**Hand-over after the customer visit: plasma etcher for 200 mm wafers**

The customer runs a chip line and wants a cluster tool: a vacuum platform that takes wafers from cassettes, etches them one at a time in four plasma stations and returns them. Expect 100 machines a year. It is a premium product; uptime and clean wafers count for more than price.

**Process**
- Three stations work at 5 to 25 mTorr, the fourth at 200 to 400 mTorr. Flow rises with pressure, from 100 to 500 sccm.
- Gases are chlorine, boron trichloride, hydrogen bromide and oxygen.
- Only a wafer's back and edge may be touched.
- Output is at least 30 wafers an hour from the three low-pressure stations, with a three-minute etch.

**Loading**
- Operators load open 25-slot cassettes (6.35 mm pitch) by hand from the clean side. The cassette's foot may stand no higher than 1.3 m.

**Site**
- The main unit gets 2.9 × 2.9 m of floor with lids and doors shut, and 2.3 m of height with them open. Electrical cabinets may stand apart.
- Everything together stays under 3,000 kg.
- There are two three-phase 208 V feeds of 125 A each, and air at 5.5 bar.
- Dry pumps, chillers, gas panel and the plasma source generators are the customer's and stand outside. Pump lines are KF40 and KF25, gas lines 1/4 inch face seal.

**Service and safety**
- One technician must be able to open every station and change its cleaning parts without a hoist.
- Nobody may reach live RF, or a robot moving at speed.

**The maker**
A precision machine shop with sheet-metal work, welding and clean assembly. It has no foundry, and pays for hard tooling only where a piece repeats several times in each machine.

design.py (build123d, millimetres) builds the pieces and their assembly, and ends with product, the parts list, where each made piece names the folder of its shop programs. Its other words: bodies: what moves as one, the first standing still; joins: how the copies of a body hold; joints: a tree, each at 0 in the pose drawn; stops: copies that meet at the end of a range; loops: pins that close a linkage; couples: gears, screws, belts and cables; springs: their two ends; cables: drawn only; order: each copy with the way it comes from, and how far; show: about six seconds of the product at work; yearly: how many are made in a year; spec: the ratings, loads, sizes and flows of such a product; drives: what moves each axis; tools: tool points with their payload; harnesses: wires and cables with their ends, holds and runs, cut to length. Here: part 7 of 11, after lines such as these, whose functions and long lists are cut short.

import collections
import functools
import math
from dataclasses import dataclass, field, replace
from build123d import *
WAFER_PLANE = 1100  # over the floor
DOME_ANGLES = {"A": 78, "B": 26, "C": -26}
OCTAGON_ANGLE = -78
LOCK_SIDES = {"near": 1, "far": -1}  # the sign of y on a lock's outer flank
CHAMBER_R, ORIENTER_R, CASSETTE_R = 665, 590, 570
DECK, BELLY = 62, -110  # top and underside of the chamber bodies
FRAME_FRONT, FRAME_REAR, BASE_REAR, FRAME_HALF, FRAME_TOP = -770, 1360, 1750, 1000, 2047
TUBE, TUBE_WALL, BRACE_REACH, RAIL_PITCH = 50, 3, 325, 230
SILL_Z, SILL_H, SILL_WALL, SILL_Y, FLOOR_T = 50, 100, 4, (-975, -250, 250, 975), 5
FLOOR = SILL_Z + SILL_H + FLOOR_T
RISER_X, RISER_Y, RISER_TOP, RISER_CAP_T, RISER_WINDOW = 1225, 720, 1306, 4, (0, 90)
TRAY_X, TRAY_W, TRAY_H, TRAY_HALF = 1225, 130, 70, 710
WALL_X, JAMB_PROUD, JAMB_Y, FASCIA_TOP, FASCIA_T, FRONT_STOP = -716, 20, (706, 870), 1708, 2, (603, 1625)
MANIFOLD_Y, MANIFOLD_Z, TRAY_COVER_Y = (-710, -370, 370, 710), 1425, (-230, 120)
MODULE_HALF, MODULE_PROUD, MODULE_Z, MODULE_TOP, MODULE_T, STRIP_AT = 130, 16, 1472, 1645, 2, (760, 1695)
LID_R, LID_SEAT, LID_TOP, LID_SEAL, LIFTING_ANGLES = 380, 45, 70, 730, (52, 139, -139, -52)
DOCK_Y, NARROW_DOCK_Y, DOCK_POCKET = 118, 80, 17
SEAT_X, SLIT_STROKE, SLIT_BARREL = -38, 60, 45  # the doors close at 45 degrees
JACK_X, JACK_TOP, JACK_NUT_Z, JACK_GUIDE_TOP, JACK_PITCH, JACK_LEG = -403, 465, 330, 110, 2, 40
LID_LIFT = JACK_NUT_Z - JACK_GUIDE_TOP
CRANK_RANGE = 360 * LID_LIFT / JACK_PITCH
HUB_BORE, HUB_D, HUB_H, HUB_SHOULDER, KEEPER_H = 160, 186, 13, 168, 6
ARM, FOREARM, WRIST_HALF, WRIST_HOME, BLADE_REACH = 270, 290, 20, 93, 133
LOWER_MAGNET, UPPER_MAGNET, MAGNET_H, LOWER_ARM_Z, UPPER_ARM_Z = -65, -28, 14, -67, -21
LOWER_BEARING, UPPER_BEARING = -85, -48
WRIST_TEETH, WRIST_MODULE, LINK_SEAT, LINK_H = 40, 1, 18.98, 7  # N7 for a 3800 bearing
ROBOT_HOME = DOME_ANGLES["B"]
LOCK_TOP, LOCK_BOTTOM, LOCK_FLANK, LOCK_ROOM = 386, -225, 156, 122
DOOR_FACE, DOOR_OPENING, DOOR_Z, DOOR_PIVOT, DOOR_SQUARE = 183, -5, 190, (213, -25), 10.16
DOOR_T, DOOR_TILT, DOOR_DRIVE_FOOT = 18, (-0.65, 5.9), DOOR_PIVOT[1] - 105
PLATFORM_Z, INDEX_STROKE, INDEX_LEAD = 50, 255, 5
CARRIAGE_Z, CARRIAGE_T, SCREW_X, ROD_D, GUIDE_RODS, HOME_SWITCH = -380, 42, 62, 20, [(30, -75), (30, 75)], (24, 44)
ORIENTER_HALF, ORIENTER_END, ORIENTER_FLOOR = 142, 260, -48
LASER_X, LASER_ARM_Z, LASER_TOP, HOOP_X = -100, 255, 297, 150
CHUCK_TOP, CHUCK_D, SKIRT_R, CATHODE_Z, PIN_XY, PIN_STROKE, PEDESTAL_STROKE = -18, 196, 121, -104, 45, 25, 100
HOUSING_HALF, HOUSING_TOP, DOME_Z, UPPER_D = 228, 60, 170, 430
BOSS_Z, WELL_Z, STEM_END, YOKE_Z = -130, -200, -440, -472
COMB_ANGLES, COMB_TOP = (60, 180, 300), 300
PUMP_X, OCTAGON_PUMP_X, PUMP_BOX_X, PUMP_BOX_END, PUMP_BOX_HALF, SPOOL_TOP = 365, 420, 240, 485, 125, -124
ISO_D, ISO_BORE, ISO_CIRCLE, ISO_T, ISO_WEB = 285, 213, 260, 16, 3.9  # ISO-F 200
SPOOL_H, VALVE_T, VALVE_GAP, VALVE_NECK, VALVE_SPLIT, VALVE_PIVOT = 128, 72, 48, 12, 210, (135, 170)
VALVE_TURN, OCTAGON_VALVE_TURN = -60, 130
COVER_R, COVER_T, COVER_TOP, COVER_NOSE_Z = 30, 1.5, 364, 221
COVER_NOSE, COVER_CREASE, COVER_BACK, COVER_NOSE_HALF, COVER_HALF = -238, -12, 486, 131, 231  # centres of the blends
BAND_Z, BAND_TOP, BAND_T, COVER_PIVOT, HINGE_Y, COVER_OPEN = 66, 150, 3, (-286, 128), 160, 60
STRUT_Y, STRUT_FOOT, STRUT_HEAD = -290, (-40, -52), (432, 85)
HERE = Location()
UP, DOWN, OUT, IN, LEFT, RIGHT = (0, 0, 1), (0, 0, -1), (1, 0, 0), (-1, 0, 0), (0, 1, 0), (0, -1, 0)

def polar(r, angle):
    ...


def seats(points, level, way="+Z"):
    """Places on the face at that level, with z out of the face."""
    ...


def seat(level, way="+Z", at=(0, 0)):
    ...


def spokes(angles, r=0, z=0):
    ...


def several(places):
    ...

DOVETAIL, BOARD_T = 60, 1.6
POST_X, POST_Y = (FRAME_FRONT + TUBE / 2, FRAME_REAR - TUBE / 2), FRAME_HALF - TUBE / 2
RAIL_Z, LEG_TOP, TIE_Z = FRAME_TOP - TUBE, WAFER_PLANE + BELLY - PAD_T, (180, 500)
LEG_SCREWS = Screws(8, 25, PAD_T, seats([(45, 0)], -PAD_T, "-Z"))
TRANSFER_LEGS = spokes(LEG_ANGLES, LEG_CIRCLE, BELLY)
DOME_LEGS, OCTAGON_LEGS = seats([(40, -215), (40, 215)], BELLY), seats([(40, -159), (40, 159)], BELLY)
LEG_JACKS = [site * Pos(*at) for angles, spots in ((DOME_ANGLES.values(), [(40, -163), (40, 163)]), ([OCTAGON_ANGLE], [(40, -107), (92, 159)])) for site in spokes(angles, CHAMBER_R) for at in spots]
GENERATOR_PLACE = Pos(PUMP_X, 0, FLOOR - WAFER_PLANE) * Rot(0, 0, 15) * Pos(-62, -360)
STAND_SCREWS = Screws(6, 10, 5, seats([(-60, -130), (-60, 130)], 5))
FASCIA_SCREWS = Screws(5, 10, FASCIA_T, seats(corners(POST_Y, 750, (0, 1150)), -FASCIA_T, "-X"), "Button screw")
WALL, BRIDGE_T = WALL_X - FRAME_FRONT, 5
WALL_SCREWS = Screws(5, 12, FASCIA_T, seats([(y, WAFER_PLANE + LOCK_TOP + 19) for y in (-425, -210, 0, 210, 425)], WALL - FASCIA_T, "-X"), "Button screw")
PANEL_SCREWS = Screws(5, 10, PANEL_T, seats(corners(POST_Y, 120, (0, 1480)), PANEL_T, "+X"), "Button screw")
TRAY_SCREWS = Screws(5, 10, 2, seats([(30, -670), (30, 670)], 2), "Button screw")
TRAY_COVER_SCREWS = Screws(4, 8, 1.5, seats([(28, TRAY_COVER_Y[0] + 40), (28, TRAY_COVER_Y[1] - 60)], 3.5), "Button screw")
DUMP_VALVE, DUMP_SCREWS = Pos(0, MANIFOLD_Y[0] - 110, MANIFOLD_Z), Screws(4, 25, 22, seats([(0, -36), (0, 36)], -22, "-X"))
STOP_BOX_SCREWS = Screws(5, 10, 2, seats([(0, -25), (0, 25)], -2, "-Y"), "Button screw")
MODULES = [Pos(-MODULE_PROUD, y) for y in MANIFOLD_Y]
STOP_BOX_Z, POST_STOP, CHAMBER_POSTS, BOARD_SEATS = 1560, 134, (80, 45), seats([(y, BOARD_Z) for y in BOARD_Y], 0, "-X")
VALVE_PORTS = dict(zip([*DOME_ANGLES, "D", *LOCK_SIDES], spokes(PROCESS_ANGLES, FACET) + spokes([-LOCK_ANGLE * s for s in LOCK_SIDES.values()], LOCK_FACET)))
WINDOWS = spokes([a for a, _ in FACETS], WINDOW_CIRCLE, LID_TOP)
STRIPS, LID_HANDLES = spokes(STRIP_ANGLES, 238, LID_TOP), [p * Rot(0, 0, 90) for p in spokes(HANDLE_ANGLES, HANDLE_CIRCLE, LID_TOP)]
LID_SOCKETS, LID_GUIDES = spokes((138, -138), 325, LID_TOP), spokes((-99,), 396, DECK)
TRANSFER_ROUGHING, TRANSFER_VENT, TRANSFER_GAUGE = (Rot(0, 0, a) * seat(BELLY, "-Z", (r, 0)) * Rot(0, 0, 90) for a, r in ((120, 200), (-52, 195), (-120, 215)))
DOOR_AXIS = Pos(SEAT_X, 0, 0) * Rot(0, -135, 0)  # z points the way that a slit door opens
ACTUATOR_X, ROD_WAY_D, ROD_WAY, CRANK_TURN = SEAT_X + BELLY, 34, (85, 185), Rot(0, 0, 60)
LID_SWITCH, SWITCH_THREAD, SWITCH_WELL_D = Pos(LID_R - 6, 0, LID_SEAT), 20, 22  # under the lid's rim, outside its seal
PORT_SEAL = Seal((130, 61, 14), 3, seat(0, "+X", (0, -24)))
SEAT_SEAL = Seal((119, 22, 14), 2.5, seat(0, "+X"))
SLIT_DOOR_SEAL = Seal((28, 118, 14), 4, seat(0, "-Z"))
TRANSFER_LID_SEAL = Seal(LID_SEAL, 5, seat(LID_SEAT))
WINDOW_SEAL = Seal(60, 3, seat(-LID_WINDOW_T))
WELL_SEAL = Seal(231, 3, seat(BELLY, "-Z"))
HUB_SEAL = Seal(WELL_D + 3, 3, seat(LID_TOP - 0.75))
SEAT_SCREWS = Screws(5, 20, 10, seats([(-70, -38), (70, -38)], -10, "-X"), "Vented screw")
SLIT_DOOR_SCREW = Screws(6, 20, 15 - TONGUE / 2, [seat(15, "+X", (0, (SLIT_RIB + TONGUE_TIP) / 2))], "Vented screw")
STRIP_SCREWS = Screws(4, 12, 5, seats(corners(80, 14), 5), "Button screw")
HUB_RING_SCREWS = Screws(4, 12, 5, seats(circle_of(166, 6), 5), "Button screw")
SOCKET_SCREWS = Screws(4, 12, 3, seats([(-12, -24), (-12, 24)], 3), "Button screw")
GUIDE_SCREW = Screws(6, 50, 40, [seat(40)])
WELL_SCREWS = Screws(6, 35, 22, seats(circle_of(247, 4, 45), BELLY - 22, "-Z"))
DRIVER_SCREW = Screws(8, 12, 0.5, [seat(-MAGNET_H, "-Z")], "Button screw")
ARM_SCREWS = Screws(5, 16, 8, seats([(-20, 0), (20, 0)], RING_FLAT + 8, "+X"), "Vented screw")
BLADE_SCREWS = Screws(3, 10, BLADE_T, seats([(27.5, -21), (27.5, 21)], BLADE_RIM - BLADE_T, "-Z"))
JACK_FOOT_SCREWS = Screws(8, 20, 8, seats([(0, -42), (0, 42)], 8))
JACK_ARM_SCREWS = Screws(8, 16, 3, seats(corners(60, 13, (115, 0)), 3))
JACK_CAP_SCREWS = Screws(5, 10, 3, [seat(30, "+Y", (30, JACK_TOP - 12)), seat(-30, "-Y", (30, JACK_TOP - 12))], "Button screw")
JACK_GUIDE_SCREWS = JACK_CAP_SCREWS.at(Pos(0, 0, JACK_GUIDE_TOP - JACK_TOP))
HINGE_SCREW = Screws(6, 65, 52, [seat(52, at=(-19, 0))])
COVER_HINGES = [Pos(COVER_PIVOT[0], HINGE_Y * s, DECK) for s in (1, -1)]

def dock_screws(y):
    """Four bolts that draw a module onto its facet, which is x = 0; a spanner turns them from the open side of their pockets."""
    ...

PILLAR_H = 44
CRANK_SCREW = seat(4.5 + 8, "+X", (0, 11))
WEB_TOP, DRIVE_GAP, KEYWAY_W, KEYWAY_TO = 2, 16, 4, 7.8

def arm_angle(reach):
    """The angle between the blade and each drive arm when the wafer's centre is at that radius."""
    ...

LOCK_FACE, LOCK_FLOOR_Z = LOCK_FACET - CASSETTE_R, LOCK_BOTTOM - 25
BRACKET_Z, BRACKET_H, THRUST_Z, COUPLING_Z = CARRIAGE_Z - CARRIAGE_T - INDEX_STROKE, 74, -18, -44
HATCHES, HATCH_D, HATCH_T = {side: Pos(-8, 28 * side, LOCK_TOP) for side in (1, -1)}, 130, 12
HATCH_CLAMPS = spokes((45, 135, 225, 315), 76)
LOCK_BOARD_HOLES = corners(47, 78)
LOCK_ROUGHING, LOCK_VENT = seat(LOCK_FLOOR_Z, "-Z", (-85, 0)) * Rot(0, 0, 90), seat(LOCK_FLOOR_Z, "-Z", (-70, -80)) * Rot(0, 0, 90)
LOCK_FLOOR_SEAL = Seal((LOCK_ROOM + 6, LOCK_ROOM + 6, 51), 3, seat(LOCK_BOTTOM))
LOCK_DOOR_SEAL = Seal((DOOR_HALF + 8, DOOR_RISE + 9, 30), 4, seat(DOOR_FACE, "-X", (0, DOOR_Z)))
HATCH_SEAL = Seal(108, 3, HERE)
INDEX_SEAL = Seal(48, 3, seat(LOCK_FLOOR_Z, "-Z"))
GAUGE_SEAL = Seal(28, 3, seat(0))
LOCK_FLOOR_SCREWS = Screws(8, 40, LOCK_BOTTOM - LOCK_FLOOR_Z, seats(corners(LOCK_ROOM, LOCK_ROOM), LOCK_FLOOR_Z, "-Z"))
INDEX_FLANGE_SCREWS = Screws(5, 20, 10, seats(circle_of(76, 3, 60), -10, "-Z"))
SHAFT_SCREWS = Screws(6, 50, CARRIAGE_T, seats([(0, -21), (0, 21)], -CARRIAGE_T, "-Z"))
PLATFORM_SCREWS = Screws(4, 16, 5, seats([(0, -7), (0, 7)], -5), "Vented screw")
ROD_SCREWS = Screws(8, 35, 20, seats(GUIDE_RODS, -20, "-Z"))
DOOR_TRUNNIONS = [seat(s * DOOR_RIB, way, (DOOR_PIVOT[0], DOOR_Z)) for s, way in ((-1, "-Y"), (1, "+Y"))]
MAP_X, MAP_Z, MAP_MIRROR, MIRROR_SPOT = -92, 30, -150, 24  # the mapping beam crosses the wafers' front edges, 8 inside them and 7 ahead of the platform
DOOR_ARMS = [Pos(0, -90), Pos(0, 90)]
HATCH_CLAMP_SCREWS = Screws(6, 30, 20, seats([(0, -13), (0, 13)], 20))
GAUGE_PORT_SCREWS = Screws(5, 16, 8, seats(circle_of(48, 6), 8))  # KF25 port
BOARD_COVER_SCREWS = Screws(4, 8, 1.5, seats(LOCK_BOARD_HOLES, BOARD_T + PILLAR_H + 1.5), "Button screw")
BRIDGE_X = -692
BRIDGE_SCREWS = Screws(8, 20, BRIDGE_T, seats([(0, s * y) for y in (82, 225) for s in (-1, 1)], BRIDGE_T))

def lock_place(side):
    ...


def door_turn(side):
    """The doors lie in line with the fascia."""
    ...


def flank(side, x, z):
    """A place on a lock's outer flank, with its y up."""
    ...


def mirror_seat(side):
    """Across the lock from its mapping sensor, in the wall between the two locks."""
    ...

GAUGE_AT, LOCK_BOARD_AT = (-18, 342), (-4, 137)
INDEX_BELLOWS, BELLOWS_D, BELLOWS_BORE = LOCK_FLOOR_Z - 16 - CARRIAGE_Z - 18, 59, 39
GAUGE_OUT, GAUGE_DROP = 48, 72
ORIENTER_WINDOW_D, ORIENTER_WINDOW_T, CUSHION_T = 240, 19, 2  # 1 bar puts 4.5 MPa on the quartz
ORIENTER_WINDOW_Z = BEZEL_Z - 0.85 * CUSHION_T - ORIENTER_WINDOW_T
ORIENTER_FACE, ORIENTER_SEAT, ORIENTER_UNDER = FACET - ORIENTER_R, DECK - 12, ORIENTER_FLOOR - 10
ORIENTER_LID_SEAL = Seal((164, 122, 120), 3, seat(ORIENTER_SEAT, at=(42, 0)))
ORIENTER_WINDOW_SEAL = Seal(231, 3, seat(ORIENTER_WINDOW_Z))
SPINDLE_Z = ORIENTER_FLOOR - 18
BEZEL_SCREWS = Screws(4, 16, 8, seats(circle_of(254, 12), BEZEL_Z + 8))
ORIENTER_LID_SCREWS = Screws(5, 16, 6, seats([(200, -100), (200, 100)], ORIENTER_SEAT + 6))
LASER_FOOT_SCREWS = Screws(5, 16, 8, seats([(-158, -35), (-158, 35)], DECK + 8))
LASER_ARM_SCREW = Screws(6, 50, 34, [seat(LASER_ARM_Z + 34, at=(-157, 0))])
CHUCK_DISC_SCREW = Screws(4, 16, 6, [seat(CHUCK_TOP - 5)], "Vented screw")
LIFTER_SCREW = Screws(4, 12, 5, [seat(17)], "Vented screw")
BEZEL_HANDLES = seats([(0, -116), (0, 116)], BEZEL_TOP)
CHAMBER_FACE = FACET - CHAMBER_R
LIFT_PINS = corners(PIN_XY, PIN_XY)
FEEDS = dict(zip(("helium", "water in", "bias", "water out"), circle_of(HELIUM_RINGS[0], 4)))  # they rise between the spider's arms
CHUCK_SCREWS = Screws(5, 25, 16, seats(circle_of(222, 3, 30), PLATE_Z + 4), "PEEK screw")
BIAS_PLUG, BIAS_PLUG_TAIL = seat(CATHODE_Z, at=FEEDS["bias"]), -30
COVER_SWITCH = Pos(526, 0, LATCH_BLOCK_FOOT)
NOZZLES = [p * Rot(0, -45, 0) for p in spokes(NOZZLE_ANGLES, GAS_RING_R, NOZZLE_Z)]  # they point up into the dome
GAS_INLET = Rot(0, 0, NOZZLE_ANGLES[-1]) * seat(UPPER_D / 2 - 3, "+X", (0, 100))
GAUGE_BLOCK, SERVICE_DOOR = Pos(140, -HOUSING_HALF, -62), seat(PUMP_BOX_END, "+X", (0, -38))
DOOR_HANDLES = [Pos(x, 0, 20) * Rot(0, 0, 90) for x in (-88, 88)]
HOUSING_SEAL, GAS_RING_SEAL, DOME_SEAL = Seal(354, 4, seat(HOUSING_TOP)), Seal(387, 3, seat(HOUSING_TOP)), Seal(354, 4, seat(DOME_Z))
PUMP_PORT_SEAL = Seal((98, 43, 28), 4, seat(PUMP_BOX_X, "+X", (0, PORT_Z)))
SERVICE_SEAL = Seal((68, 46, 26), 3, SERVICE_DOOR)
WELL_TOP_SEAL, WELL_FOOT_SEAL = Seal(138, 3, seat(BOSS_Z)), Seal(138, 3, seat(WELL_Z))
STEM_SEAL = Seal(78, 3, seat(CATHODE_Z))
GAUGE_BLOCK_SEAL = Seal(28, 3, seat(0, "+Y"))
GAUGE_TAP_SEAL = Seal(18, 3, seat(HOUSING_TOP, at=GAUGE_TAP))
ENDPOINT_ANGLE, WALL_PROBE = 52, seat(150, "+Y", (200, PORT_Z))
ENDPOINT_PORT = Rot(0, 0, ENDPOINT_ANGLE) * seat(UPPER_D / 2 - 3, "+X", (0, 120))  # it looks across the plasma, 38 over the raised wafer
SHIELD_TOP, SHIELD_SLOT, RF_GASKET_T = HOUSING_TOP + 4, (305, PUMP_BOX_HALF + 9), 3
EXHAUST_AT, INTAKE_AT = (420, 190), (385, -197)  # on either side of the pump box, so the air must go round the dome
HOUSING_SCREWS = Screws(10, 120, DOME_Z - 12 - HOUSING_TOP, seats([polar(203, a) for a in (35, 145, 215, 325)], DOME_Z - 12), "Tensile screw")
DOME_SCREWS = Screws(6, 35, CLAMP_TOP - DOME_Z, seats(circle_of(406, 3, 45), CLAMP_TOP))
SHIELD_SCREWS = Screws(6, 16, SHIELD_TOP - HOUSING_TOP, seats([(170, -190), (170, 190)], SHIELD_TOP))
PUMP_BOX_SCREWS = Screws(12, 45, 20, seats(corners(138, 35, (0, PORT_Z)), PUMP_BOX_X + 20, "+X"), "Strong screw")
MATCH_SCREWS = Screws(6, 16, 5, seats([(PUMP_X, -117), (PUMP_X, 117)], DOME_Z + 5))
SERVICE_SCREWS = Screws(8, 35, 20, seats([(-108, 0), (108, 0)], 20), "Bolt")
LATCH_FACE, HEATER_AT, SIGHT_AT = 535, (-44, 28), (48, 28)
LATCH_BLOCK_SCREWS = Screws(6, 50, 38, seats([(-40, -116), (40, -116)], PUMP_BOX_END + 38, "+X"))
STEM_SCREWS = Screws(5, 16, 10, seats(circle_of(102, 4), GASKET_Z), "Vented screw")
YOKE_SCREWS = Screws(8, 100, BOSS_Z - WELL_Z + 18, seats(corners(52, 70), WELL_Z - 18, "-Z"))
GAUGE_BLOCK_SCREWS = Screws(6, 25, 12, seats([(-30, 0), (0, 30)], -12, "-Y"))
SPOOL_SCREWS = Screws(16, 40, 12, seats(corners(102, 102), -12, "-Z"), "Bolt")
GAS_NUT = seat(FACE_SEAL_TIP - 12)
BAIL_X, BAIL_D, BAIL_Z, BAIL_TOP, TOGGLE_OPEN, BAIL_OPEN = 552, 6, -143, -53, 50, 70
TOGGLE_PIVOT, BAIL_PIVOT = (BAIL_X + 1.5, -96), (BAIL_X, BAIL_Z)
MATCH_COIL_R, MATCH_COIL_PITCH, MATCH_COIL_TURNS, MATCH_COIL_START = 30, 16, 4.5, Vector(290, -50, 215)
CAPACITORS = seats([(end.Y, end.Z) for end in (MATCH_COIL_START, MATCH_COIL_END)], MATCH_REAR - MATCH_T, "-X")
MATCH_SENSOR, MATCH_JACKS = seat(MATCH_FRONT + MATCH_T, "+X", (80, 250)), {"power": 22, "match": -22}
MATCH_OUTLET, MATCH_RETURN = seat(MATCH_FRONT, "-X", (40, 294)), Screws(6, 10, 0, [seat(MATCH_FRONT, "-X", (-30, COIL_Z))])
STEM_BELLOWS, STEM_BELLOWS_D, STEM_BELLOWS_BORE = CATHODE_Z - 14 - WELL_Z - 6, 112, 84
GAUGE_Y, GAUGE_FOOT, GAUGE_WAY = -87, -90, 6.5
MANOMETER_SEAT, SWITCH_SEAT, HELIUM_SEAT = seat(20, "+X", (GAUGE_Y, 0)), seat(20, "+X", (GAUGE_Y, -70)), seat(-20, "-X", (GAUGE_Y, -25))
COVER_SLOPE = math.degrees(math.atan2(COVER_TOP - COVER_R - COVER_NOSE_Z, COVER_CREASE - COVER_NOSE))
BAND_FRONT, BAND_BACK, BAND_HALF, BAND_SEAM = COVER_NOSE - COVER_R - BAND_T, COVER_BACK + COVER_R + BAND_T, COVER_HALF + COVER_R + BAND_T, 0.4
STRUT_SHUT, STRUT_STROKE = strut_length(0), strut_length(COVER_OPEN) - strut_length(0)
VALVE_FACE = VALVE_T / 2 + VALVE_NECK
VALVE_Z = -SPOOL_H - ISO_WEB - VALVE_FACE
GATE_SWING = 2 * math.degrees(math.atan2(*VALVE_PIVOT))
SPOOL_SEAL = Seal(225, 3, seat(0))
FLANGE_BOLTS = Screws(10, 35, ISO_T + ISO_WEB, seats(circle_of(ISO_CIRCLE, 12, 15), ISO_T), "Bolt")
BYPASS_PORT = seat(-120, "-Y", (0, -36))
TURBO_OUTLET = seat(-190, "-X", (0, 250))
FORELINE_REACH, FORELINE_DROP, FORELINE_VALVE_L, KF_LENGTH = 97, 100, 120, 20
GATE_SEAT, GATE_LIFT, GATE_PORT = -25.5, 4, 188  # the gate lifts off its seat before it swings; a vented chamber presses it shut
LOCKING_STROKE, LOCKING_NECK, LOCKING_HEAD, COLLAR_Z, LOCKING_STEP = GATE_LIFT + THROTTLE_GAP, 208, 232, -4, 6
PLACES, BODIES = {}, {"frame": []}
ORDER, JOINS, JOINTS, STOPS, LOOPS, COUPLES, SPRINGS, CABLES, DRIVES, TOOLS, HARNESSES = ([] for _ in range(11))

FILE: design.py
@dataclass
class Bench:
    """A frame of reference, the body that is being built in it, and the steps that build it."""

    place: Location
    steps: list = field(default_factory=list)
    body: str = "frame"
    name: str = ""

    def at(self, place):
        return replace(self, place=self.place * place)

    def on(self, body):
        return replace(self, body=body)

    def aside(self, name):
        return replace(self, steps=[], name=name)

    def point(self, *p):
        return [round(v, 4) for v in (self.place * Pos(*p)).position]

    def points(self, *spots):
        return [self.point(*p) for p in spots]

    def way(self, v):
        return [round(c, 6) for c in (self.place * Pos(*v)).position - self.place.position]

    def copy(self, piece, place=HERE):
        PLACES.setdefault(piece, []).append(self.place * place)
        name = f"{piece}-{len(PLACES[piece])}"
        BODIES.setdefault(self.body, []).append(name)
        return name

    def step(self, names, way=UP, travel=300):
        """way: where the copies come from, or a list of moves from their place outward."""
        how = {"path": [self.way(move) for move in way]} if isinstance(way, list) else {"from": self.way(way), "travel": travel}
        self.steps.append({"put": list(names), **how})

    def put(self, piece, places=HERE, way=UP, travel=300, **joins):
        """Puts a copy at each place, from a way in that place's frame; weld=, press= and so on name what it is joined to."""
        names = []
        for place in several(places):
            names.append(self.copy(piece, place))
            self.at(place).step(names[-1:], way, travel)
            if len(names) > 1 and {**self.steps[-1], "put": 0} == {**self.steps[-2], "put": 0}:
                self.steps.pop()
                self.steps[-1]["put"].append(names[-1])
            for kind, others in joins.items():
                JOINS.extend([names[-1], other, kind] for other in ([others] if isinstance(others, str) else others))
        return names[0] if isinstance(places, Location) else names

    def unit(self, fixed, moving, body, place=HERE, way=UP, travel=300):
        """The two parts of a bought unit."""
        pair = [self.copy(fixed, place), self.on(body).copy(moving, place)]
        self.at(place).step(pair, way, travel)
        return pair

    def fit(self, group, way=UP, travel=300):
        self.steps.append({"group": group.name, "steps": group.steps})
        self.step([f"@{group.name}"], way, travel)

    def screw(self, screws):
        return self.put(screws.piece(), screws.seats, UP, screws.length + 2)

    def screw_singly(self, screws, onward=lambda spot: []):
        """For screws that each come in by a way of their own; onward gives the moves that lead from over a screw's hole into the open."""
        for place in screws.seats:
            out = (place * Pos(0, 0, screws.length + 1)).position - place.position
            self.step([self.copy(screws.piece(), place)], [tuple(out), *onward(place.position)])

    def seal(self, seal, places=HERE, **joins):
        return self.put(seal.piece(), [p * seal.place * Pos(0, 0, -seal.cord / 4) for p in several(places)], UP, 10, **joins)

    def joint(self, name, kind, moves, at, axis, span=None, stops=(), **more):
        """A joint on this bench's body; stops are the pairs that meet at the two ends of its span."""
        JOINTS.append({"name": name, "type": kind, "on": self.body, "moves": moves, "at": self.point(*at), "axis": self.way(axis), **({"range": list(span)} if span else {}), **more})
        STOPS.extend({"joint": name, "at": end, "between": list(pair)} for end, pair in zip(span or (), stops) if pair)


def drive(joint, pair, rated, peak, speed, brake=False, **more):
    DRIVES.append({"joint": joint, "by": pair, "rated": rated, "peak": peak, "speed": speed, "brake": brake, **more})


def fit_bearing(bench, kind, place, inner_body, way=UP, housing=None, shaft=None):
    outer, inner = bench.unit(f"{kind} outer", f"{kind} inner", inner_body, place, way, 200)
    JOINS.extend([race, other, "press"] for race, other in ((outer, housing), (inner, shaft)) if other)
    return outer, inner


def fit_port_valve(port, *pieces):
    port.step([port.copy(piece) for piece in pieces])


def build_frame(shop):
    middle = SILL_Z + SILL_H / 2
    front = shop.put("Cross sill", Pos(POST_X[0], 0, middle))
    sills = shop.put("Long sill", [Pos(FRAME_FRONT + TUBE, y, middle) for y in SILL_Y], weld=front)
    rear = shop.put("Cross sill", Pos(BASE_REAR - TUBE / 2, 0, middle), weld=sills)
    shop.put("Earth stud", seat(BASE_REAR, "+X", (600, middle)), weld=rear)
    floor = shop.put("Floor plate", seat(FLOOR - FLOOR_T), weld=[front, rear, *sills])
    pads = TRANSFER_LEGS + [p * leg for p in spokes(DOME_ANGLES.values(), CHAMBER_R) for leg in DOME_LEGS] + [p * leg for p in spokes([OCTAGON_ANGLE], CHAMBER_R) for leg in OCTAGON_LEGS]
    for pad in pads:
        leg = shop.put("Leg", seat(FLOOR - BELLY) * pad, weld=floor)
        shop.put("Leg pad", seat(WAFER_PLANE) * pad, weld=leg)
    for side in (1, -1):
        riser = shop.put("Cable riser", Pos(RISER_X, side * RISER_Y, FLOOR), weld=floor)
        shop.put("Riser cap", Pos(RISER_X, side * RISER_Y, RISER_TOP + RISER_CAP_T / 2) * Rot(90 - 90 * side, 0, 0), (0, 0, side), weld=riser)
    posts = {(x, s): shop.put(piece, Pos(x, s * POST_Y, FLOOR) * Rot(0, 0, turn), weld=floor) for piece, x, turn in zip(("Front post", "Rear post"), POST_X, (180, 0)) for s in (1, -1)}
    sides = {s: shop.put("Side rail", Pos(sum(POST_X) / 2, s * POST_Y, RAIL_Z + TUBE / 2) * Rot(0, 0, 90 - 90 * s), weld=[posts[x, s] for x in POST_X]) for s in (1, -1)}
    ends = {x: shop.put("End rail", Pos(x, 0, RAIL_Z + TUBE / 2) * Rot(0, 0, turn), weld=list(sides.values())) for x, turn in zip(POST_X, (90, -90))}
    brace = Pos(TUBE / 2 + BRACE_REACH / 2, 0, RAIL_Z - BRACE_REACH / 2) * Rot(0, -45, 0)
    for (x, s), upright in posts.items():
        for turn, top in ((0 if x < 0 else 180, sides[s]), (-90 * s, ends[x])):
            shop.put("Corner brace", Pos(x, s * POST_Y) * Rot(0, 0, turn) * brace, DOWN, 100, weld=[upright, top])
    for sill, y in zip(sills, SILL_Y):
        shop.put("Levelling foot", seats([(x, y) for x in ((-650, 1400) if abs(y) == POST_Y else (-250, 850))], 0), DOWN, 60, weld=sill)
    shop.put("Leg jack", LEG_JACKS, DOWN, 60, weld=floor)


def build_panels(shop):
    stop = shop.at(Pos(POST_X[0], POST_Y - TUBE / 2, STOP_BOX_Z))
    bracket = stop.put("Stop bracket", way=RIGHT, travel=100)
    stop.screw(STOP_BOX_SCREWS)
    stop.put("Stop shroud", seat(-2, "-Y", (POST_STOP, 0)), travel=100, glue=bracket)
    stop.put("Stop button", seat(-2, "-Y", (POST_STOP, 0)), travel=100, snap=bracket)
    tray = shop.at(Pos(TRAY_X, 0, RISER_TOP + RISER_CAP_T))
    tray.put("Cable tray", way=OUT)
    tray.screw(TRAY_SCREWS)
    tray.put("Tray cover", travel=100)
    tray.screw(TRAY_COVER_SCREWS)
    rear = shop.at(Pos(FRAME_REAR, 0))
    panel = rear.aside("interface panel")
    sheet = panel.put("Interface panel")
    panel.put("Module front", MODULES, IN, weld=sheet)
    panel.put("Interface board", MODULES, OUT, 60)
    panel.put("Terminal strip", Pos(0, *STRIP_AT), IN)
    panel.put("Pilot manifold", [Pos(0, y, MANIFOLD_Z) for y in MANIFOLD_Y], IN)
    panel.put("Dump valve", DUMP_VALVE, IN)
    for place in BOARD_SEATS:
        board = panel.at(place)
        board.put("Chamber board", seat(12), snap=board.put("Board support", snap=sheet))
    rear.fit(panel, OUT)
    rear.screw(PANEL_SCREWS)
    front = shop.at(Pos(FRAME_FRONT, 0))
    wall = front.aside("fascia")
    fascia = wall.put("Fascia")
    wall.put("Fascia header", way=OUT, travel=200, weld=fascia)
    wall.put("Cable bracket", Pos(WALL, *FRONT_STOP), OUT, weld=fascia)
    wall.put("Stop button", seat(WALL - FASCIA_T, "-X", FRONT_STOP), snap=fascia)
    front.fit(wall, IN)
    front.screw(FASCIA_SCREWS)
    front.screw(WALL_SCREWS)


def build_robot(hub):
    home = arm_angle(WRIST_HOME + BLADE_REACH)
    well = hub.aside("robot well")
    carrier = well.put("Robot well")
    hub.seal(WELL_SEAL)
    lower_drive = well.aside("lower robot drive")
    lower_drive.put("Robot motor mount")
    motors = {}
    for bench, body, place in ((well, "upper arm", seat(WEB_TOP)), (lower_drive, "lower arm", seat(LOWER_MAGNET - DRIVE_GAP, "-Z"))):
        face = bench.at(place)
        pair = face.unit("Robot motor", "Robot motor shaft", body)
        rotor = face.on(body).at(seat(-DRIVE_GAP))
        driver = rotor.put("Magnet driver", way=DOWN)
        rotor.screw(DRIVER_SCREW)
        motors[body] = pair, rotor.put("Driving magnet", seat(-MAGNET_H), DOWN, glue=driver)
    well.fit(lower_drive, DOWN)

    blade_line = hub.at(Rot(0, 0, ROBOT_HOME))
    elbow = polar(ARM, home)
    lean = math.degrees(math.atan2(elbow[1] - WRIST_HALF, elbow[0] - WRIST_HOME))
    levels = (("Lower", -1, LOWER_BEARING, LOWER_MAGNET, LOWER_ARM_Z), ("Upper", 1, UPPER_BEARING, UPPER_MAGNET, UPPER_ARM_Z))
    inner_body, arms = "frame", {}
    for level, side, bearing_z, magnet_z, _ in levels:
        body = f"{level.lower()} arm"
        turning = well.at(Rot(0, 0, ROBOT_HOME + side * home)).on(body)
        race, rotor = turning.aside(f"{body} bearing"), turning.aside(f"{body} ring")
        hoop = rotor.put(f"{level} ring")
        rotor.put("Driven magnet", seat(magnet_z), DOWN, glue=hoop)  # the driving magnet pulls it round through the wall
        race.put("Outer lock ring", seat(bearing_z))
        fit_bearing(race, "Hub bearing", seat(bearing_z), inner_body, UP, hoop, carrier)
        well.fit(race)
        well.on(inner_body).put("Inner lock ring", seat(bearing_z + HUB_H))
        well.fit(rotor)
        carrier, inner_body = hoop, body
    hub.fit(well, DOWN, 400)
    hub.screw(WELL_SCREWS)
    for level, side, _, _, arm_z in levels:
        arm = blade_line.at(Rot(0, 0, side * home)).on(f"{level.lower()} arm")
        arms[side] = arm.put(f"{level} arm", way=[(6, 0, 0), (0, 0, 300)])
        arm.screw(ARM_SCREWS.at(seat(arm_z)))
    hand = blade_line.at(Pos(WRIST_HOME, 0)).on("wrist").aside("robot hand")
    wrist = hand.put("Wrist")
    blade = hand.put("Blade", way=DOWN)
    hand.screw(BLADE_SCREWS)
    forearms, elbows = {}, {}
    for side, body, arm_body in ((-1, "right forearm", "lower arm"), (1, "left forearm", "upper arm")):
        link = hand.at(Pos(0, side * WRIST_HALF) * Rot(0, 0, side * lean)).on(body).aside(body)
        forearms[side] = link.put("Forearm")
        _, inner = fit_bearing(link, "Link bearing", seat(-LINK_H), "wrist", UP, forearms[side])
        _, elbows[side] = fit_bearing(link, "Link bearing", Pos(FOREARM, 0, -10), arm_body, DOWN, forearms[side])
        hand.fit(link, DOWN)
        hand.put("Pivot pin", seat(-LINK_H, "-Z", (0, side * WRIST_HALF)), press=[wrist, inner])
    hub.fit(hand, UP, 400)
    for side, body in ((-1, "lower arm"), (1, "upper arm")):
        blade_line.on(body).put("Pivot pin", Pos(elbow[0], side * elbow[1], LINK_H - 10), press=[arms[side], elbows[side]])
    blade_line.on("wrist").put("Wafer", Pos(WRIST_HOME + BLADE_REACH, 0), rests=blade)

    hub.joint("robot swing", "hinge", "lower arm", (0, 0, LOWER_BEARING + 6.5), UP, (-200, 240))
    hub.on("lower arm").joint("robot reach", "hinge", "upper arm", (0, 0, UPPER_BEARING + 6.5), DOWN, (0, 2 * (home - arm_angle(CHAMBER_R))))
    blade_line.on("lower arm").joint("right elbow", "hinge", "right forearm", (elbow[0], -elbow[1], -4), UP)
    blade_line.on("right forearm").joint("right wrist", "hinge", "wrist", (WRIST_HOME, -WRIST_HALF, -6), UP)
    blade_line.on("wrist").joint("left wrist", "hinge", "left forearm", (WRIST_HOME, WRIST_HALF, -6), UP)
    LOOPS.append({"between": ["left forearm", "upper arm"], "at": blade_line.point(*elbow, -4), "axis": UP})
    COUPLES.append({"follows": "left wrist", "drive": "right wrist", "ratio": 1, "between": [forearms[1], forearms[-1]]})
    # At rest 0.8 N m x 50 x 0.7 give 28 N m; at 750 rpm the motor has 0.4 N m, which give 14 N m at 90 degrees a second, or 22 W.
    # A blocked arm stalls its motor, which the encoder sees, before the magnets slip; at 600 N m a radian, 0.1 N m of drag leaves the wafer 0.1 off.
    drive("robot swing", motors["lower arm"][0], 14, 28, 90)
    drive("robot reach", motors["upper arm"][0], 14, 28, 90, **{"with": "robot swing"})
    TOOLS.append({"on": blade, "at": blade_line.point(WRIST_HOME + BLADE_REACH, 0, 0), "payload_kg": 0.053})


def build_transfer(shop):
    hub = shop.aside("transfer chamber")
    hub.put("Transfer body")
    for k, (name, port) in enumerate(VALVE_PORTS.items(), 1):
        valve, body = hub.at(port), f"slit door {name}"
        door = valve.at(DOOR_AXIS).on(body).aside(body)
        plate = door.put("Slit door")
        door.seal(SLIT_DOOR_SEAL, snap=plate)
        pair = [valve.copy("Slit cylinder"), door.copy("Slit cylinder rod")]
        valve.step(pair, [(0, 0, -9.7), (-140, 0, -140)])
        valve.fit(door, [(8.8, 0, 8.8), (200, 0, 0)])
        valve.at(DOOR_AXIS).on(body).screw(SLIT_DOOR_SCREW)
        valve.at(DOOR_AXIS).joint(f"slit {name}", "slide", body, (0, 0, 180), UP, (0, SLIT_STROKE), [(plate, f"Slit seat-{k}"), pair])
        drive(f"slit {name}", pair, 2760, 2760, 100)  # 80 mm bore at 5.5 bar: 1320 N hold a vented module's air, and 2.6 N a mm are left for the seal
    build_robot(hub)
    fit_port_valve(hub.at(TRANSFER_ROUGHING), "Isolation valve")
    hub.put("Vent valve", TRANSFER_VENT)
    hub.put("Wide range gauge", TRANSFER_GAUGE)
    hub.put("Lid switch", LID_SWITCH, DOWN)
    shop.fit(hub, UP, 1400)
    shop.screw_singly(LEG_SCREWS.at(TRANSFER_LEGS))


def build_lid(shop):
    shop.seal(TRANSFER_LID_SEAL, rests="Transfer body-1")
    shop.put("Lid guide", LID_GUIDES)
    shop.screw(GUIDE_SCREW.at(LID_GUIDES))
    lid = shop.on("lid").aside("transfer lid")
    plate = lid.put("Transfer lid")
    lid.seal(HUB_SEAL, press=plate)
    lid.put("Hub ring", seat(LID_TOP))
    lid.screw(HUB_RING_SCREWS.at(seat(LID_TOP)))
    lid.seal(WINDOW_SEAL, WINDOWS)
    lid.put("Lid window", WINDOWS)
    lid.put("Window ring", WINDOWS)
    sensors = lid.put("Wafer sensor", WINDOWS)
    for sensor, place in zip(sensors, WINDOWS):
        lid.put("Sensor plug", place, [(-15, 0, 0), (0, 0, 100)], snap=sensor)
    lid.put("Lid strip", STRIPS)
    lid.screw(STRIP_SCREWS.at(STRIPS))
    lid.put("Lid handle", LID_HANDLES)
    lid.put("Pillar", [s * seat(-3) for s in SOCKET_SCREWS.at(LID_SOCKETS[1]).seats])
    sockets = [LID_SOCKETS[0], LID_SOCKETS[1] * seat(PILLAR_H)]
    lid.put("Lid socket", sockets)
    shop.fit(lid, UP, 1000)

    site = shop.at(Pos(JACK_X, 0))
    jack = site.aside("lid jack")
    foot = jack.put("Jack foot", seat(DECK))
    leg = jack.put("Jack leg", seat(LID_TOP), weld=foot)
    guide = jack.on("lid").put("Jack guide")
    nut = jack.put("Jack nut", seat(JACK_NUT_Z), solder=leg)  # silver-brazed by torch, with the guide at the far end
    screw = jack.on("crank").put("Jack screw", seat(JACK_TOP) * CRANK_TURN, travel=400)
    sleeve = jack.on("lid").aside("jack post")
    tube = sleeve.put("Jack post")
    gusset = sleeve.put("Jack gusset", Pos(53, 0, LID_TOP), OUT, weld=tube)
    sleeve.put("Jack arm", Pos(53, 0, LID_TOP), OUT, weld=[tube, gusset])
    jack.fit(sleeve, UP, 450)
    jack.on("lid").screw(JACK_GUIDE_SCREWS)
    head = jack.on("lid").aside("jack cap")
    cap = head.put("Jack cap")
    head.put("Jack bush", seat(JACK_TOP), DOWN, press=cap)
    jack.fit(head)
    jack.on("lid").screw(JACK_CAP_SCREWS)
    jack.on("crank").put("Jack crank", seat(JACK_TOP) * CRANK_TURN)
    jack.on("crank").put("Set screw", seat(JACK_TOP) * CRANK_TURN * CRANK_SCREW, travel=30)
    site.fit(jack, UP, 1000)
    site.screw(JACK_FOOT_SCREWS.at(seat(DECK)))
    site.on("lid").screw_singly(JACK_ARM_SCREWS.at(Pos(53, 0, LID_TOP)))
    site.joint("lid lift", "slide", "lid", (0, 0, JACK_NUT_Z), UP, (0, LID_LIFT), [(plate, "Transfer body-1"), (guide, nut)])
    site.on("lid").joint("lid crank", "hinge", "crank", (0, 0, JACK_TOP - 12), UP, (0, CRANK_RANGE))
    COUPLES.append({"follows": "lid lift", "drive": "lid crank", "ratio": JACK_PITCH / 360, "between": [nut, screw]})


def dock(site, module, face, way, y=DOCK_Y, valve=True):
    """Gives a module its slit seat, slides it onto its facet and screws it on from the pockets in the transfer body."""
    port = Pos(face, 0)
    if valve:
        insert = module.at(port).aside(f"{module.name} slit seat")
        insert.put("Slit seat")
        insert.seal(SEAT_SEAL)
        module.fit(insert, IN)
        module.screw(SEAT_SCREWS.at(port))
    site.seal(PORT_SEAL, port)
    site.fit(module, way, 1200)
    site.screw_singly(dock_screws(y).at(port), lambda spot: [(0, 0, 30)] if spot.Z > 0 else [(0, 0, -790 if y == DOCK_Y else -820), (800, 0, 0)])


def build_indexer(lock, name):
    body, rotor = f"cassette {name}", f"index screw {name}"
    lift = lock.aside(f"indexer {name}")
    lift.put("Lock floor")
    lift.seal(LOCK_FLOOR_SEAL)
    stem = lift.aside(f"index bellows {name}")
    shaft = stem.on(body).put("Index shaft", seat(CARRIAGE_Z))
    bellows = stem.on(body).put("Index bellows", seat(CARRIAGE_Z + 18), travel=500, weld=shaft)
    flange = stem.put("Index flange", seat(LOCK_FLOOR_Z), travel=500)
    lift.seal(INDEX_SEAL)
    SPRINGS.append({"copy": bellows, "from": [body, lock.point(0, 0, CARRIAGE_Z + 18)], "to": ["frame", lock.point(0, 0, CARRIAGE_Z + 18 + INDEX_BELLOWS)]})
    lift.fit(stem, DOWN, 500)
    lift.screw(INDEX_FLANGE_SCREWS.at(seat(LOCK_FLOOR_Z)))
    platform = lift.on(body).put("Cassette platform", seat(PLATFORM_Z))
    lift.on(body).screw(PLATFORM_SCREWS.at(seat(PLATFORM_Z)))
    lift.put("Guide rod", seats(GUIDE_RODS, BRACKET_Z), DOWN)
    slide = lift.on(body).at(seat(CARRIAGE_Z)).aside(f"index carriage {name}")
    carriage = slide.put("Index carriage")
    slide.put("Linear bush", seats(GUIDE_RODS, -CARRIAGE_T), press=carriage)
    nut, screw = slide.copy("Ball nut", Pos(SCREW_X, 0)), lift.on(rotor).copy("Ball screw", Pos(SCREW_X, 0, BRACKET_Z))
    slide.step([nut, screw], UP, 400)
    lift.fit(slide, DOWN, 400)
    lift.on(body).screw(SHAFT_SCREWS.at(seat(CARRIAGE_Z)))
    foot = lift.at(seat(BRACKET_Z))
    mount = foot.aside(f"index bracket {name}")
    bracket = mount.put("Index bracket")
    fit_bearing(mount, "Bearing 6000", Pos(SCREW_X, 0, THRUST_Z), rotor)
    mount.put("Bearing keeper", Pos(SCREW_X, 0))
    mount.put("Home switch", Pos(*HOME_SWITCH), DOWN)
    foot.fit(mount, DOWN)
    foot.screw(ROD_SCREWS)
    foot.on(rotor).put("Thrust nut", Pos(SCREW_X, 0, THRUST_Z - 5), DOWN)
    coupling = foot.on(rotor).put("Coupling", Pos(SCREW_X, 0) * Rot(0, 0, -15), DOWN, clamp=screw)
    motor = foot.unit("Index motor", "Index motor shaft", rotor, Pos(SCREW_X, 0, -BRACKET_H), DOWN)
    JOINS.append([coupling, motor[1], "clamp"])
    lift.put("Vent valve", LOCK_VENT)
    fit_port_valve(lift.at(LOCK_ROUGHING), "Isolation valve")
    lift.on(body).put("Cassette", seat(PLATFORM_Z), rests=platform)
    lock.fit(lift, DOWN, 600)
    lock.screw(LOCK_FLOOR_SCREWS)
    lock.joint(f"index {name}", "slide", body, (*GUIDE_RODS[0], CARRIAGE_Z - 20), DOWN, (0, INDEX_STROKE), [(shaft, flange), (carriage, bracket)])
    lock.joint(rotor, "hinge", rotor, (SCREW_X, 0, BRACKET_Z - 4), UP)
    COUPLES.append({"follows": rotor, "drive": f"index {name}", "ratio": 360 / INDEX_LEAD, "between": [screw, nut], "unit": True})
    drive(f"index {name}", motor, 900, 1350, 50, brake=True)  # 1.2 N m on a lead of 5
    TOOLS.append({"on": platform, "at": lock.point(0, 0, PLATFORM_Z), "payload_kg": 2})


def build_lock(shop, name, side):
    site = shop.at(lock_place(side))
    lock = site.aside(f"lock {name}")
    lock.put(f"{name.capitalize()} lock body")
    build_indexer(lock, name)
    front, body = lock.at(door_turn(side)), f"lock door {name}"
    actuator = front.unit("Door drive", "Door drive shaft", body, way=OUT)
    leaf = front.on(f"door plate {name}").aside(body)
    plate = leaf.put("Lock door")
    leaf.seal(LOCK_DOOR_SEAL, snap=plate)
    front.fit(leaf, OUT)
    arms = [front.on(body).put("Door arm", arm, way) for arm, way in zip(DOOR_ARMS, (RIGHT, LEFT))]
    front.on(leaf.body).put("Door trunnion", DOOR_TRUNNIONS, travel=40)
    front.on(body).joint(leaf.body, "hinge", leaf.body, (DOOR_PIVOT[0], 0, DOOR_Z), LEFT, DOOR_TILT, [(plate, arms[0])] * 2, holds_by="load", after={body: 20})
    front.joint(body, "hinge", body, (DOOR_PIVOT[0], 0, DOOR_PIVOT[1]), LEFT, (0, 90))
    drive(body, actuator, 40, 40, 45)  # 1990 N on a pinion of radius 21; 100 N at the door's upper edge
    hatch = lock.at(HATCHES[side])
    hatch.seal(HATCH_SEAL)
    hatch.put("Lock hatch")
    hatch.put("Hatch clamp", HATCH_CLAMPS)
    hatch.screw(HATCH_CLAMP_SCREWS.at(HATCH_CLAMPS))
    hatch.put("Cassette sensor")
    lock.put("Mapping sensor", flank(side, MAP_X, MAP_Z))
    lock.put("Mapping reflector", mirror_seat(side))
    panel = lock.at(flank(side, *LOCK_BOARD_AT))
    panel.put("Lock board", Rot(0, 0, 90 - 90 * side))
    panel.put("Pillar", seats(LOCK_BOARD_HOLES, BOARD_T))
    panel.put("Board cover")
    panel.screw(BOARD_COVER_SCREWS)
    port = lock.at(flank(side, *GAUGE_AT))
    port.seal(GAUGE_SEAL)
    port.put("Gauge flange")
    port.screw(GAUGE_PORT_SCREWS)
    gauge = port.put("Lock gauge")
    port.put("Gauge plug", Pos(0, -GAUGE_DROP, GAUGE_OUT) * Rot(0, 90 * side, 0), press=gauge)
    dock(site, lock, LOCK_FACE, OUT, NARROW_DOCK_Y)


def build_locks(shop):
    for name, side in LOCK_SIDES.items():
        build_lock(shop, name, side)
    bridge = shop.at(Pos(BRIDGE_X, 0, LOCK_TOP))
    bridge.put("Lock bridge", way=IN)
    bridge.screw(BRIDGE_SCREWS)


def fit_lifter(bench, name):
    """The air cylinder that lifts a wafer off the blade; the bench's origin is its mounting face."""
    pair = bench.unit("Lift cylinder", "Lift cylinder rod", name, way=DOWN)
    bench.joint(name, "slide", name, (0, 0, 0), UP, (0, PIN_STROKE), [pair, pair])
    drive(name, pair, 115, 115, 40)  # 20 mm bore at 5.5 bar, less the spring, which draws it down against the air's 20 N on the bellows

def build_orienter(shop, name, angle):
    site = shop.at(Rot(0, 0, angle) * Pos(ORIENTER_R, 0))
    station, spindle, hoop = site.aside(f"orienter {name}"), f"spindle {name}", f"hoop {name}"
    station.put("Orienter body")
    station.put("Edge sensor", Pos(LASER_X, 0, ORIENTER_FLOOR))
    lifter = station.at(Pos(HOOP_X, 0, ORIENTER_UNDER))
    fit_lifter(lifter, hoop)
    station.on(hoop).put("Lift hoop")
    lifter.on(hoop).screw(LIFTER_SCREW)
    motor = station.unit("Spindle motor", "Spindle motor shaft", spindle, seat(SPINDLE_Z), DOWN)
    chuck = station.on(spindle).put("Orienter chuck")
    station.on(spindle).screw(CHUCK_DISC_SCREW)
    if name == "E":
        station.on(spindle).put("Wafer", seat(CHUCK_TOP), rests=chuck)
    station.joint(spindle, "hinge", spindle, (0, 0, SPINDLE_Z - 10), UP)
    drive(spindle, motor, 0.35, 0.5, 360)
    station.seal(ORIENTER_LID_SEAL)
    station.put("Orienter lid")
    station.screw(ORIENTER_LID_SCREWS)
    station.seal(ORIENTER_WINDOW_SEAL)
    station.put("Orienter window", seat(ORIENTER_WINDOW_Z))
    station.put("Window cushion", seat(ORIENTER_WINDOW_Z + ORIENTER_WINDOW_T))
    station.put("Orienter bezel")
    station.screw(BEZEL_SCREWS)
    station.put("Small handle", BEZEL_HANDLES)
    station.put("Laser post")
    station.screw(LASER_FOOT_SCREWS)
    head = station.aside(f"laser head {name}")
    head.put("Laser arm")
    head.put("Laser", Pos(LASER_X, 0, LASER_ARM_Z - 3), DOWN)
    station.fit(head)
    station.screw(LASER_ARM_SCREW)
    dock(site, station, ORIENTER_FACE, [(30, 0, 0), (0, 0, 1200)], NARROW_DOCK_Y, valve=False)


def fit_chuck(cathode, name):
    cathode.put("Feed gasket")
    pins = cathode.at(seat(CATHODE_Z)).on(f"pins {name}")
    lifter = pins.aside(f"lift pins {name}")
    spider = lifter.put("Pin spider")
    lifter.put("Lift pin", seats(LIFT_PINS, 12), glue=spider)
    pins.fit(lifter)
    pins.screw(LIFTER_SCREW)
    chuck, cooler = cathode.aside(f"chuck {name}"), cathode.aside(f"cooling plate {name}")
    plate = cooler.put("Cooling plate")
    lid = cooler.put("Channel lid", way=DOWN, braze=plate)
    chuck.fit(cooler)
    chuck.put("Plate gasket", way=DOWN)
    insulator = chuck.put("Cathode insulator", way=DOWN, glue=lid)  # the ceramics are bonded with silicone
    chuck.put("Helium break", Pos(*FEEDS["helium"]), DOWN, glue=insulator)
    puck = chuck.put("Chuck puck", glue=[plate, insulator])
    cathode.fit(chuck)
    cathode.screw(CHUCK_SCREWS)
    cathode.put("Edge ring", rests=plate)
    return puck


def fit_gas_inlet(port):
    port.put("Gas fitting")
    port.put("Gas nut", GAS_NUT)


def build_pump_stack(site, name, turn):
    stack, lift, gate = site.aside(f"pump stack {name}"), f"gate {name}", f"throttle {name}"
    valve = stack.at(seat(VALVE_Z) * Rot(0, 0, turn))
    piston = f"locking ring {name}"
    case, quill, plate, presser = (valve.on(body).copy(piece) for piece, body in (("Valve body", "frame"), ("Gate quill", lift), ("Valve gate", gate), ("Locking ring", piston)))
    valve.step([case, quill, plate, presser])
    spool = stack.put("Pump spool")
    valve.joint(piston, "slide", piston, (0, 0, LOCKING_STEP), UP, (0, LOCKING_STROKE), [(presser, plate), (presser, spool)])
    drive(piston, [case, presser], 1100, 1100, 10)  # 83 cm2 at 5.5 bar, less its springs
    valve.joint(lift, "slide", lift, (*VALVE_PIVOT, -VALVE_FACE - 25), UP, (0, GATE_LIFT), [(plate, case), (case, quill)], after={piston: LOCKING_STROKE})
    valve.on(lift).joint(gate, "hinge", gate, (*VALVE_PIVOT, -VALVE_FACE - 20), UP, (0, GATE_SWING), after={piston: LOCKING_STROKE, lift: GATE_LIFT})
    drive(lift, [case, quill], 400, 690, 10)  # 40 mm bore at 5.5 bar
    drive(gate, [quill, plate], 6, 8, 90)
    stack.screw_singly(FLANGE_BOLTS.at(seat(-SPOOL_H)))
    stack.seal(SPOOL_SEAL)
    fit_port_valve(stack.at(BYPASS_PORT), "Roughing valve", "Valve guard")
    inlet = stack.at(seat(VALVE_Z - VALVE_FACE - ISO_WEB, "-Z"))
    pump = inlet.put("Turbo pump")
    flange = inlet.put("Foreline valve", Pos(TURBO_OUTLET.position) * Pos(-ISO_WEB - FORELINE_REACH, 0, FORELINE_DROP), IN)
    halves = [TURBO_OUTLET * p for p in spokes((0, 180), 0, ISO_WEB / 2)]
    inlet.put("Foreline clamp half", halves, OUT, 60, clamp=[flange, pump])
    site.fit(stack, [(0, 0, -100)] + [(*polar(900, -45), 0)] * (name == "B"))  # B comes in past the riser
    site.screw_singly(SPOOL_SCREWS, lambda spot: [(0, math.copysign(280, spot.Y), 0)])


def build_pedestal(chamber, name):
    body = f"pedestal {name}"
    unit = chamber.aside(f"stem {name}")
    stem = unit.on(body)
    flange = stem.put("Stem flange")
    tube = stem.put("Stem", way=DOWN, weld=flange)
    stem.put("Stem plug", way=DOWN, weld=tube)
    bellows = stem.put("Stem bellows", seat(WELL_Z + 6), DOWN, 400, weld=flange)
    SPRINGS.append({"copy": bellows, "from": ["frame", chamber.point(0, 0, WELL_Z + 6)], "to": [body, chamber.point(0, 0, WELL_Z + 6 + STEM_BELLOWS)]})
    guide = unit.put("Stem guide", way=DOWN)
    unit.put("Stem bush", seat(WELL_Z - 60), DOWN, press=guide)
    unit.seal(WELL_FOOT_SEAL)
    unit.put("Bellows well")
    unit.seal(WELL_TOP_SEAL)
    stem.seal(STEM_SEAL)
    chamber.fit(unit, DOWN)
    chamber.put("Drive yoke", way=DOWN)
    chamber.screw_singly(YOKE_SCREWS, lambda spot: [(math.copysign(300, spot.X), 0, 0)])
    chamber.on(body).put("Hose bracket", way=[(0, -55, 0), (300, 0, 0)])
    actuator = chamber.unit("Pedestal drive", "Pedestal drive rod", body, way=DOWN)
    cathode = chamber.on(body)
    cup = cathode.aside(body)
    pedestal = cup.put("Pedestal")
    cup.put("Bias plug", BIAS_PLUG, DOWN)
    fit_lifter(cup.at(seat(CATHODE_Z)), f"pins {name}")
    cathode.fit(cup)
    cathode.screw(STEM_SCREWS)
    puck = fit_chuck(cathode, name)
    drive(body, actuator, 2000, 2500, 50, brake=True)  # the air pushes 750 N up on the bellows
    TOOLS.append({"on": puck, "at": chamber.point(0, 0, CHUCK_TOP), "payload_kg": 0.053})
    return pedestal, actuator


def build_cover(site, name):
    body = f"cover {name}"
    cover = site.on(body).aside(body)
    band = cover.put("Cover band")
    shell = cover.put("Cover shell", weld=band)
    cover.put("Cover hinge bar", Pos(COVER_PIVOT[0], 0, COVER_PIVOT[1]), IN, weld=band)
    cover.put("Latch bar", way=OUT, weld=band)
    cover.put("Cover handle", Pos(COVER_NOSE, 0, COVER_NOSE_Z) * Rot(0, -COVER_SLOPE, 0) * Pos(10, 0, COVER_R) * Rot(0, 0, 90), weld=shell)
    blocks = site.put("Cover hinge block", COVER_HINGES)
    site.screw(HINGE_SCREW.at(COVER_HINGES))
    site.fit(cover, UP, 320)
    for hinge, place, (face, way) in zip(blocks, COVER_HINGES, ((10, "-Y"), (-10, "+Y"))):
        site.put("Cover pin", place * seat(face, way, (0, COVER_PIVOT[1] - DECK)), travel=40, press=hinge)
    rise = math.degrees(math.atan2(STRUT_HEAD[1] - STRUT_FOOT[1], STRUT_HEAD[0] - STRUT_FOOT[0]))
    strut = site.at(Pos(STRUT_FOOT[0], STRUT_Y, STRUT_FOOT[1]) * Rot(0, -rise, 0))
    pair = [strut.on(f"strut tube {name}").copy("Strut tube"), strut.on(f"strut rod {name}").copy("Strut rod")]
    studs = [site.copy("Strut foot stud", seat(-HOUSING_HALF, "-Y", STRUT_FOOT)), site.on(body).copy("Strut head stud", seat(-BAND_HALF, "-Y", STRUT_HEAD))]
    site.step(pair + studs, [(0, -20, 0), (0, 0, 60), (150, 0, 0), (0, -35, 0), (0, 0, 600)])
    site.joint(body, "hinge", body, (COVER_PIVOT[0], 0, COVER_PIVOT[1]), RIGHT, (0, COVER_OPEN), [pair, pair], holds_by=pair, after=unlatched(name))
    strut.joint(f"strut pivot {name}", "hinge", f"strut tube {name}", (0, 0, 0), RIGHT)
    strut.on(f"strut tube {name}").joint(f"strut {name}", "slide", f"strut rod {name}", (370, 0, 0), OUT, (0, STRUT_STROKE), [pair, pair])
    LOOPS.append({"between": [f"strut rod {name}", body], "at": strut.point(STRUT_SHUT, 0, 0), "axis": site.way(RIGHT)})


def unlatched(name):
    return {f"latch {name}": TOGGLE_OPEN, f"bail {name}": BAIL_OPEN}


def build_latch(site, name):
    latch, (lever, bail) = site.aside(f"cover latch {name}"), unlatched(name)
    latch.put("Latch block")
    pair = [latch.copy("Toggle base"), latch.on(lever).copy("Toggle lever")]
    latch.step([*pair, latch.on(bail).copy("Toggle bail")], OUT)
    site.fit(latch, [(0, 0, 5), (80, 0, 0), (0, 0, 600)])
    site.screw_singly(LATCH_BLOCK_SCREWS)
    site.put("Cover switch", COVER_SWITCH, [(0, 0, -75), (0, 40, 0), (80, 0, 0), (0, 0, 750)])
    site.joint(lever, "hinge", lever, (TOGGLE_PIVOT[0], 0, TOGGLE_PIVOT[1]), RIGHT, (0, TOGGLE_OPEN), [pair, pair], holds_by=pair, after={bail: BAIL_OPEN})
    site.on(lever).joint(bail, "hinge", bail, (BAIL_X, 0, BAIL_Z), LEFT, slack=True)


def build_match(chamber, name):
    match = chamber.aside(f"match {name}")
    match.put("Match case")
    match.put("Match sensor", MATCH_SENSOR, [(0, 0, 10), (0, 200, 0)])
    capacitors = match.put("Vacuum capacitor", CAPACITORS, [(0, 0, 10), (0, -200, 0)])
    match.put("Match coil", Location(Plane(MATCH_COIL_START + (0, 0, MATCH_COIL_R), x_dir=DOWN, z_dir=LEFT)), [(0, 5, 0), (-200, 0, 0)], solder=capacitors)
    match.put("RF feedthrough", MATCH_OUTLET)
    match.screw(MATCH_RETURN)
    chamber.fit(match)
    chamber.put("Match hood")
    chamber.screw(MATCH_SCREWS)


def build_dome_chamber(site, name):
    chamber = site.aside(f"chamber {name}")
    lower = chamber.put("Lower housing")
    chamber.put("Wall jacket cover", way=DOWN, stir=lower)
    pedestal, actuator = build_pedestal(chamber, name)
    chamber.seal(HOUSING_SEAL)
    chamber.seal(GAS_RING_SEAL)
    chamber.seal(GAUGE_TAP_SEAL)
    upper = chamber.put("Upper housing")
    chamber.screw(HOUSING_SCREWS)
    chamber.joint(f"pedestal {name}", "slide", f"pedestal {name}", (0, 0, WELL_Z - 30), UP, (0, PEDESTAL_STROKE), [actuator, (pedestal, upper)])
    chamber.put("Gas nozzle", NOZZLES, travel=60, glue=upper)
    chamber.seal(DOME_SEAL)
    chamber.put("Dome", seat(DOME_Z))
    source = chamber.aside(f"source coil {name}")
    coil = source.put("Source coil")
    combs = [source.put(f"{comb} coil comb", place, glue=coil) for comb, place in zip(("First", "Second", "Third"), spokes(COMB_ANGLES))]  # silicone in the slots
    source.put("Dome clamp", way=DOWN, glue=combs)
    source.put("Dome fan", snap=source.put("Fan plate", glue=combs))
    chamber.fit(source)
    chamber.screw(DOME_SCREWS)
    chamber.seal(PUMP_PORT_SEAL)
    chamber.put("Pump box", way=OUT)
    chamber.screw(PUMP_BOX_SCREWS)
    shield = chamber.put("Cover floor", travel=400)
    chamber.screw(SHIELD_SCREWS)
    chamber.put("RF gasket", travel=400, glue=shield)
    chamber.put("Exhaust fan", seat(SHIELD_TOP, at=EXHAUST_AT), snap=shield)
    fit_gas_inlet(chamber.at(GAS_INLET))
    chamber.put("Endpoint window", ENDPOINT_PORT)
    chamber.put("Wall probe", WALL_PROBE)
    build_match(chamber, name)
    chamber.seal(SERVICE_SEAL)
    door = chamber.at(SERVICE_DOOR)
    door.put("Service door")
    door.screw(SERVICE_SCREWS)
    door.put("Small handle", DOOR_HANDLES)
    door.put("Door heater", seat(20, at=HEATER_AT))
    door.put("Sight port", seat(20, at=SIGHT_AT))
    dock(site, chamber, CHAMBER_FACE, [(80, 0, 0), (0, 0, 20)])
    site.screw_singly(LEG_SCREWS.at(DOME_LEGS))
    build_pump_stack(site.at(Pos(PUMP_X, 0, SPOOL_TOP)), name, VALVE_TURN)
    gauges = site.at(GAUGE_BLOCK).aside(f"gauges {name}")
    gauges.put("Gauge block")
    gauges.seal(GAUGE_BLOCK_SEAL)
    gauges.put("Port plug", seat(GAUGE_FOOT, "-Z", (0, GAUGE_Y)))
    for piece, place in (("Manometer", MANOMETER_SEAT), ("Vacuum switch", SWITCH_SEAT), ("Wide range gauge", HELIUM_SEAT)):
        gauges.put(piece, place)
    site.fit(gauges, [(0, -40, 0), (0, 0, 600)])
    site.screw_singly(GAUGE_BLOCK_SCREWS.at(GAUGE_BLOCK), lambda spot: [(0, -25, 0), (0, 0, 600)])
    floor = site.at(GENERATOR_PLACE)
    generator = floor.aside(f"generator {name}")
    generator.put("Generator stand")
    generator.put("Bias generator")
    generator.put("Chuck supply", way=OUT)
    floor.fit(generator, RIGHT, 100)
    floor.screw_singly(STAND_SCREWS, lambda spot: [(300, 0, 0)])
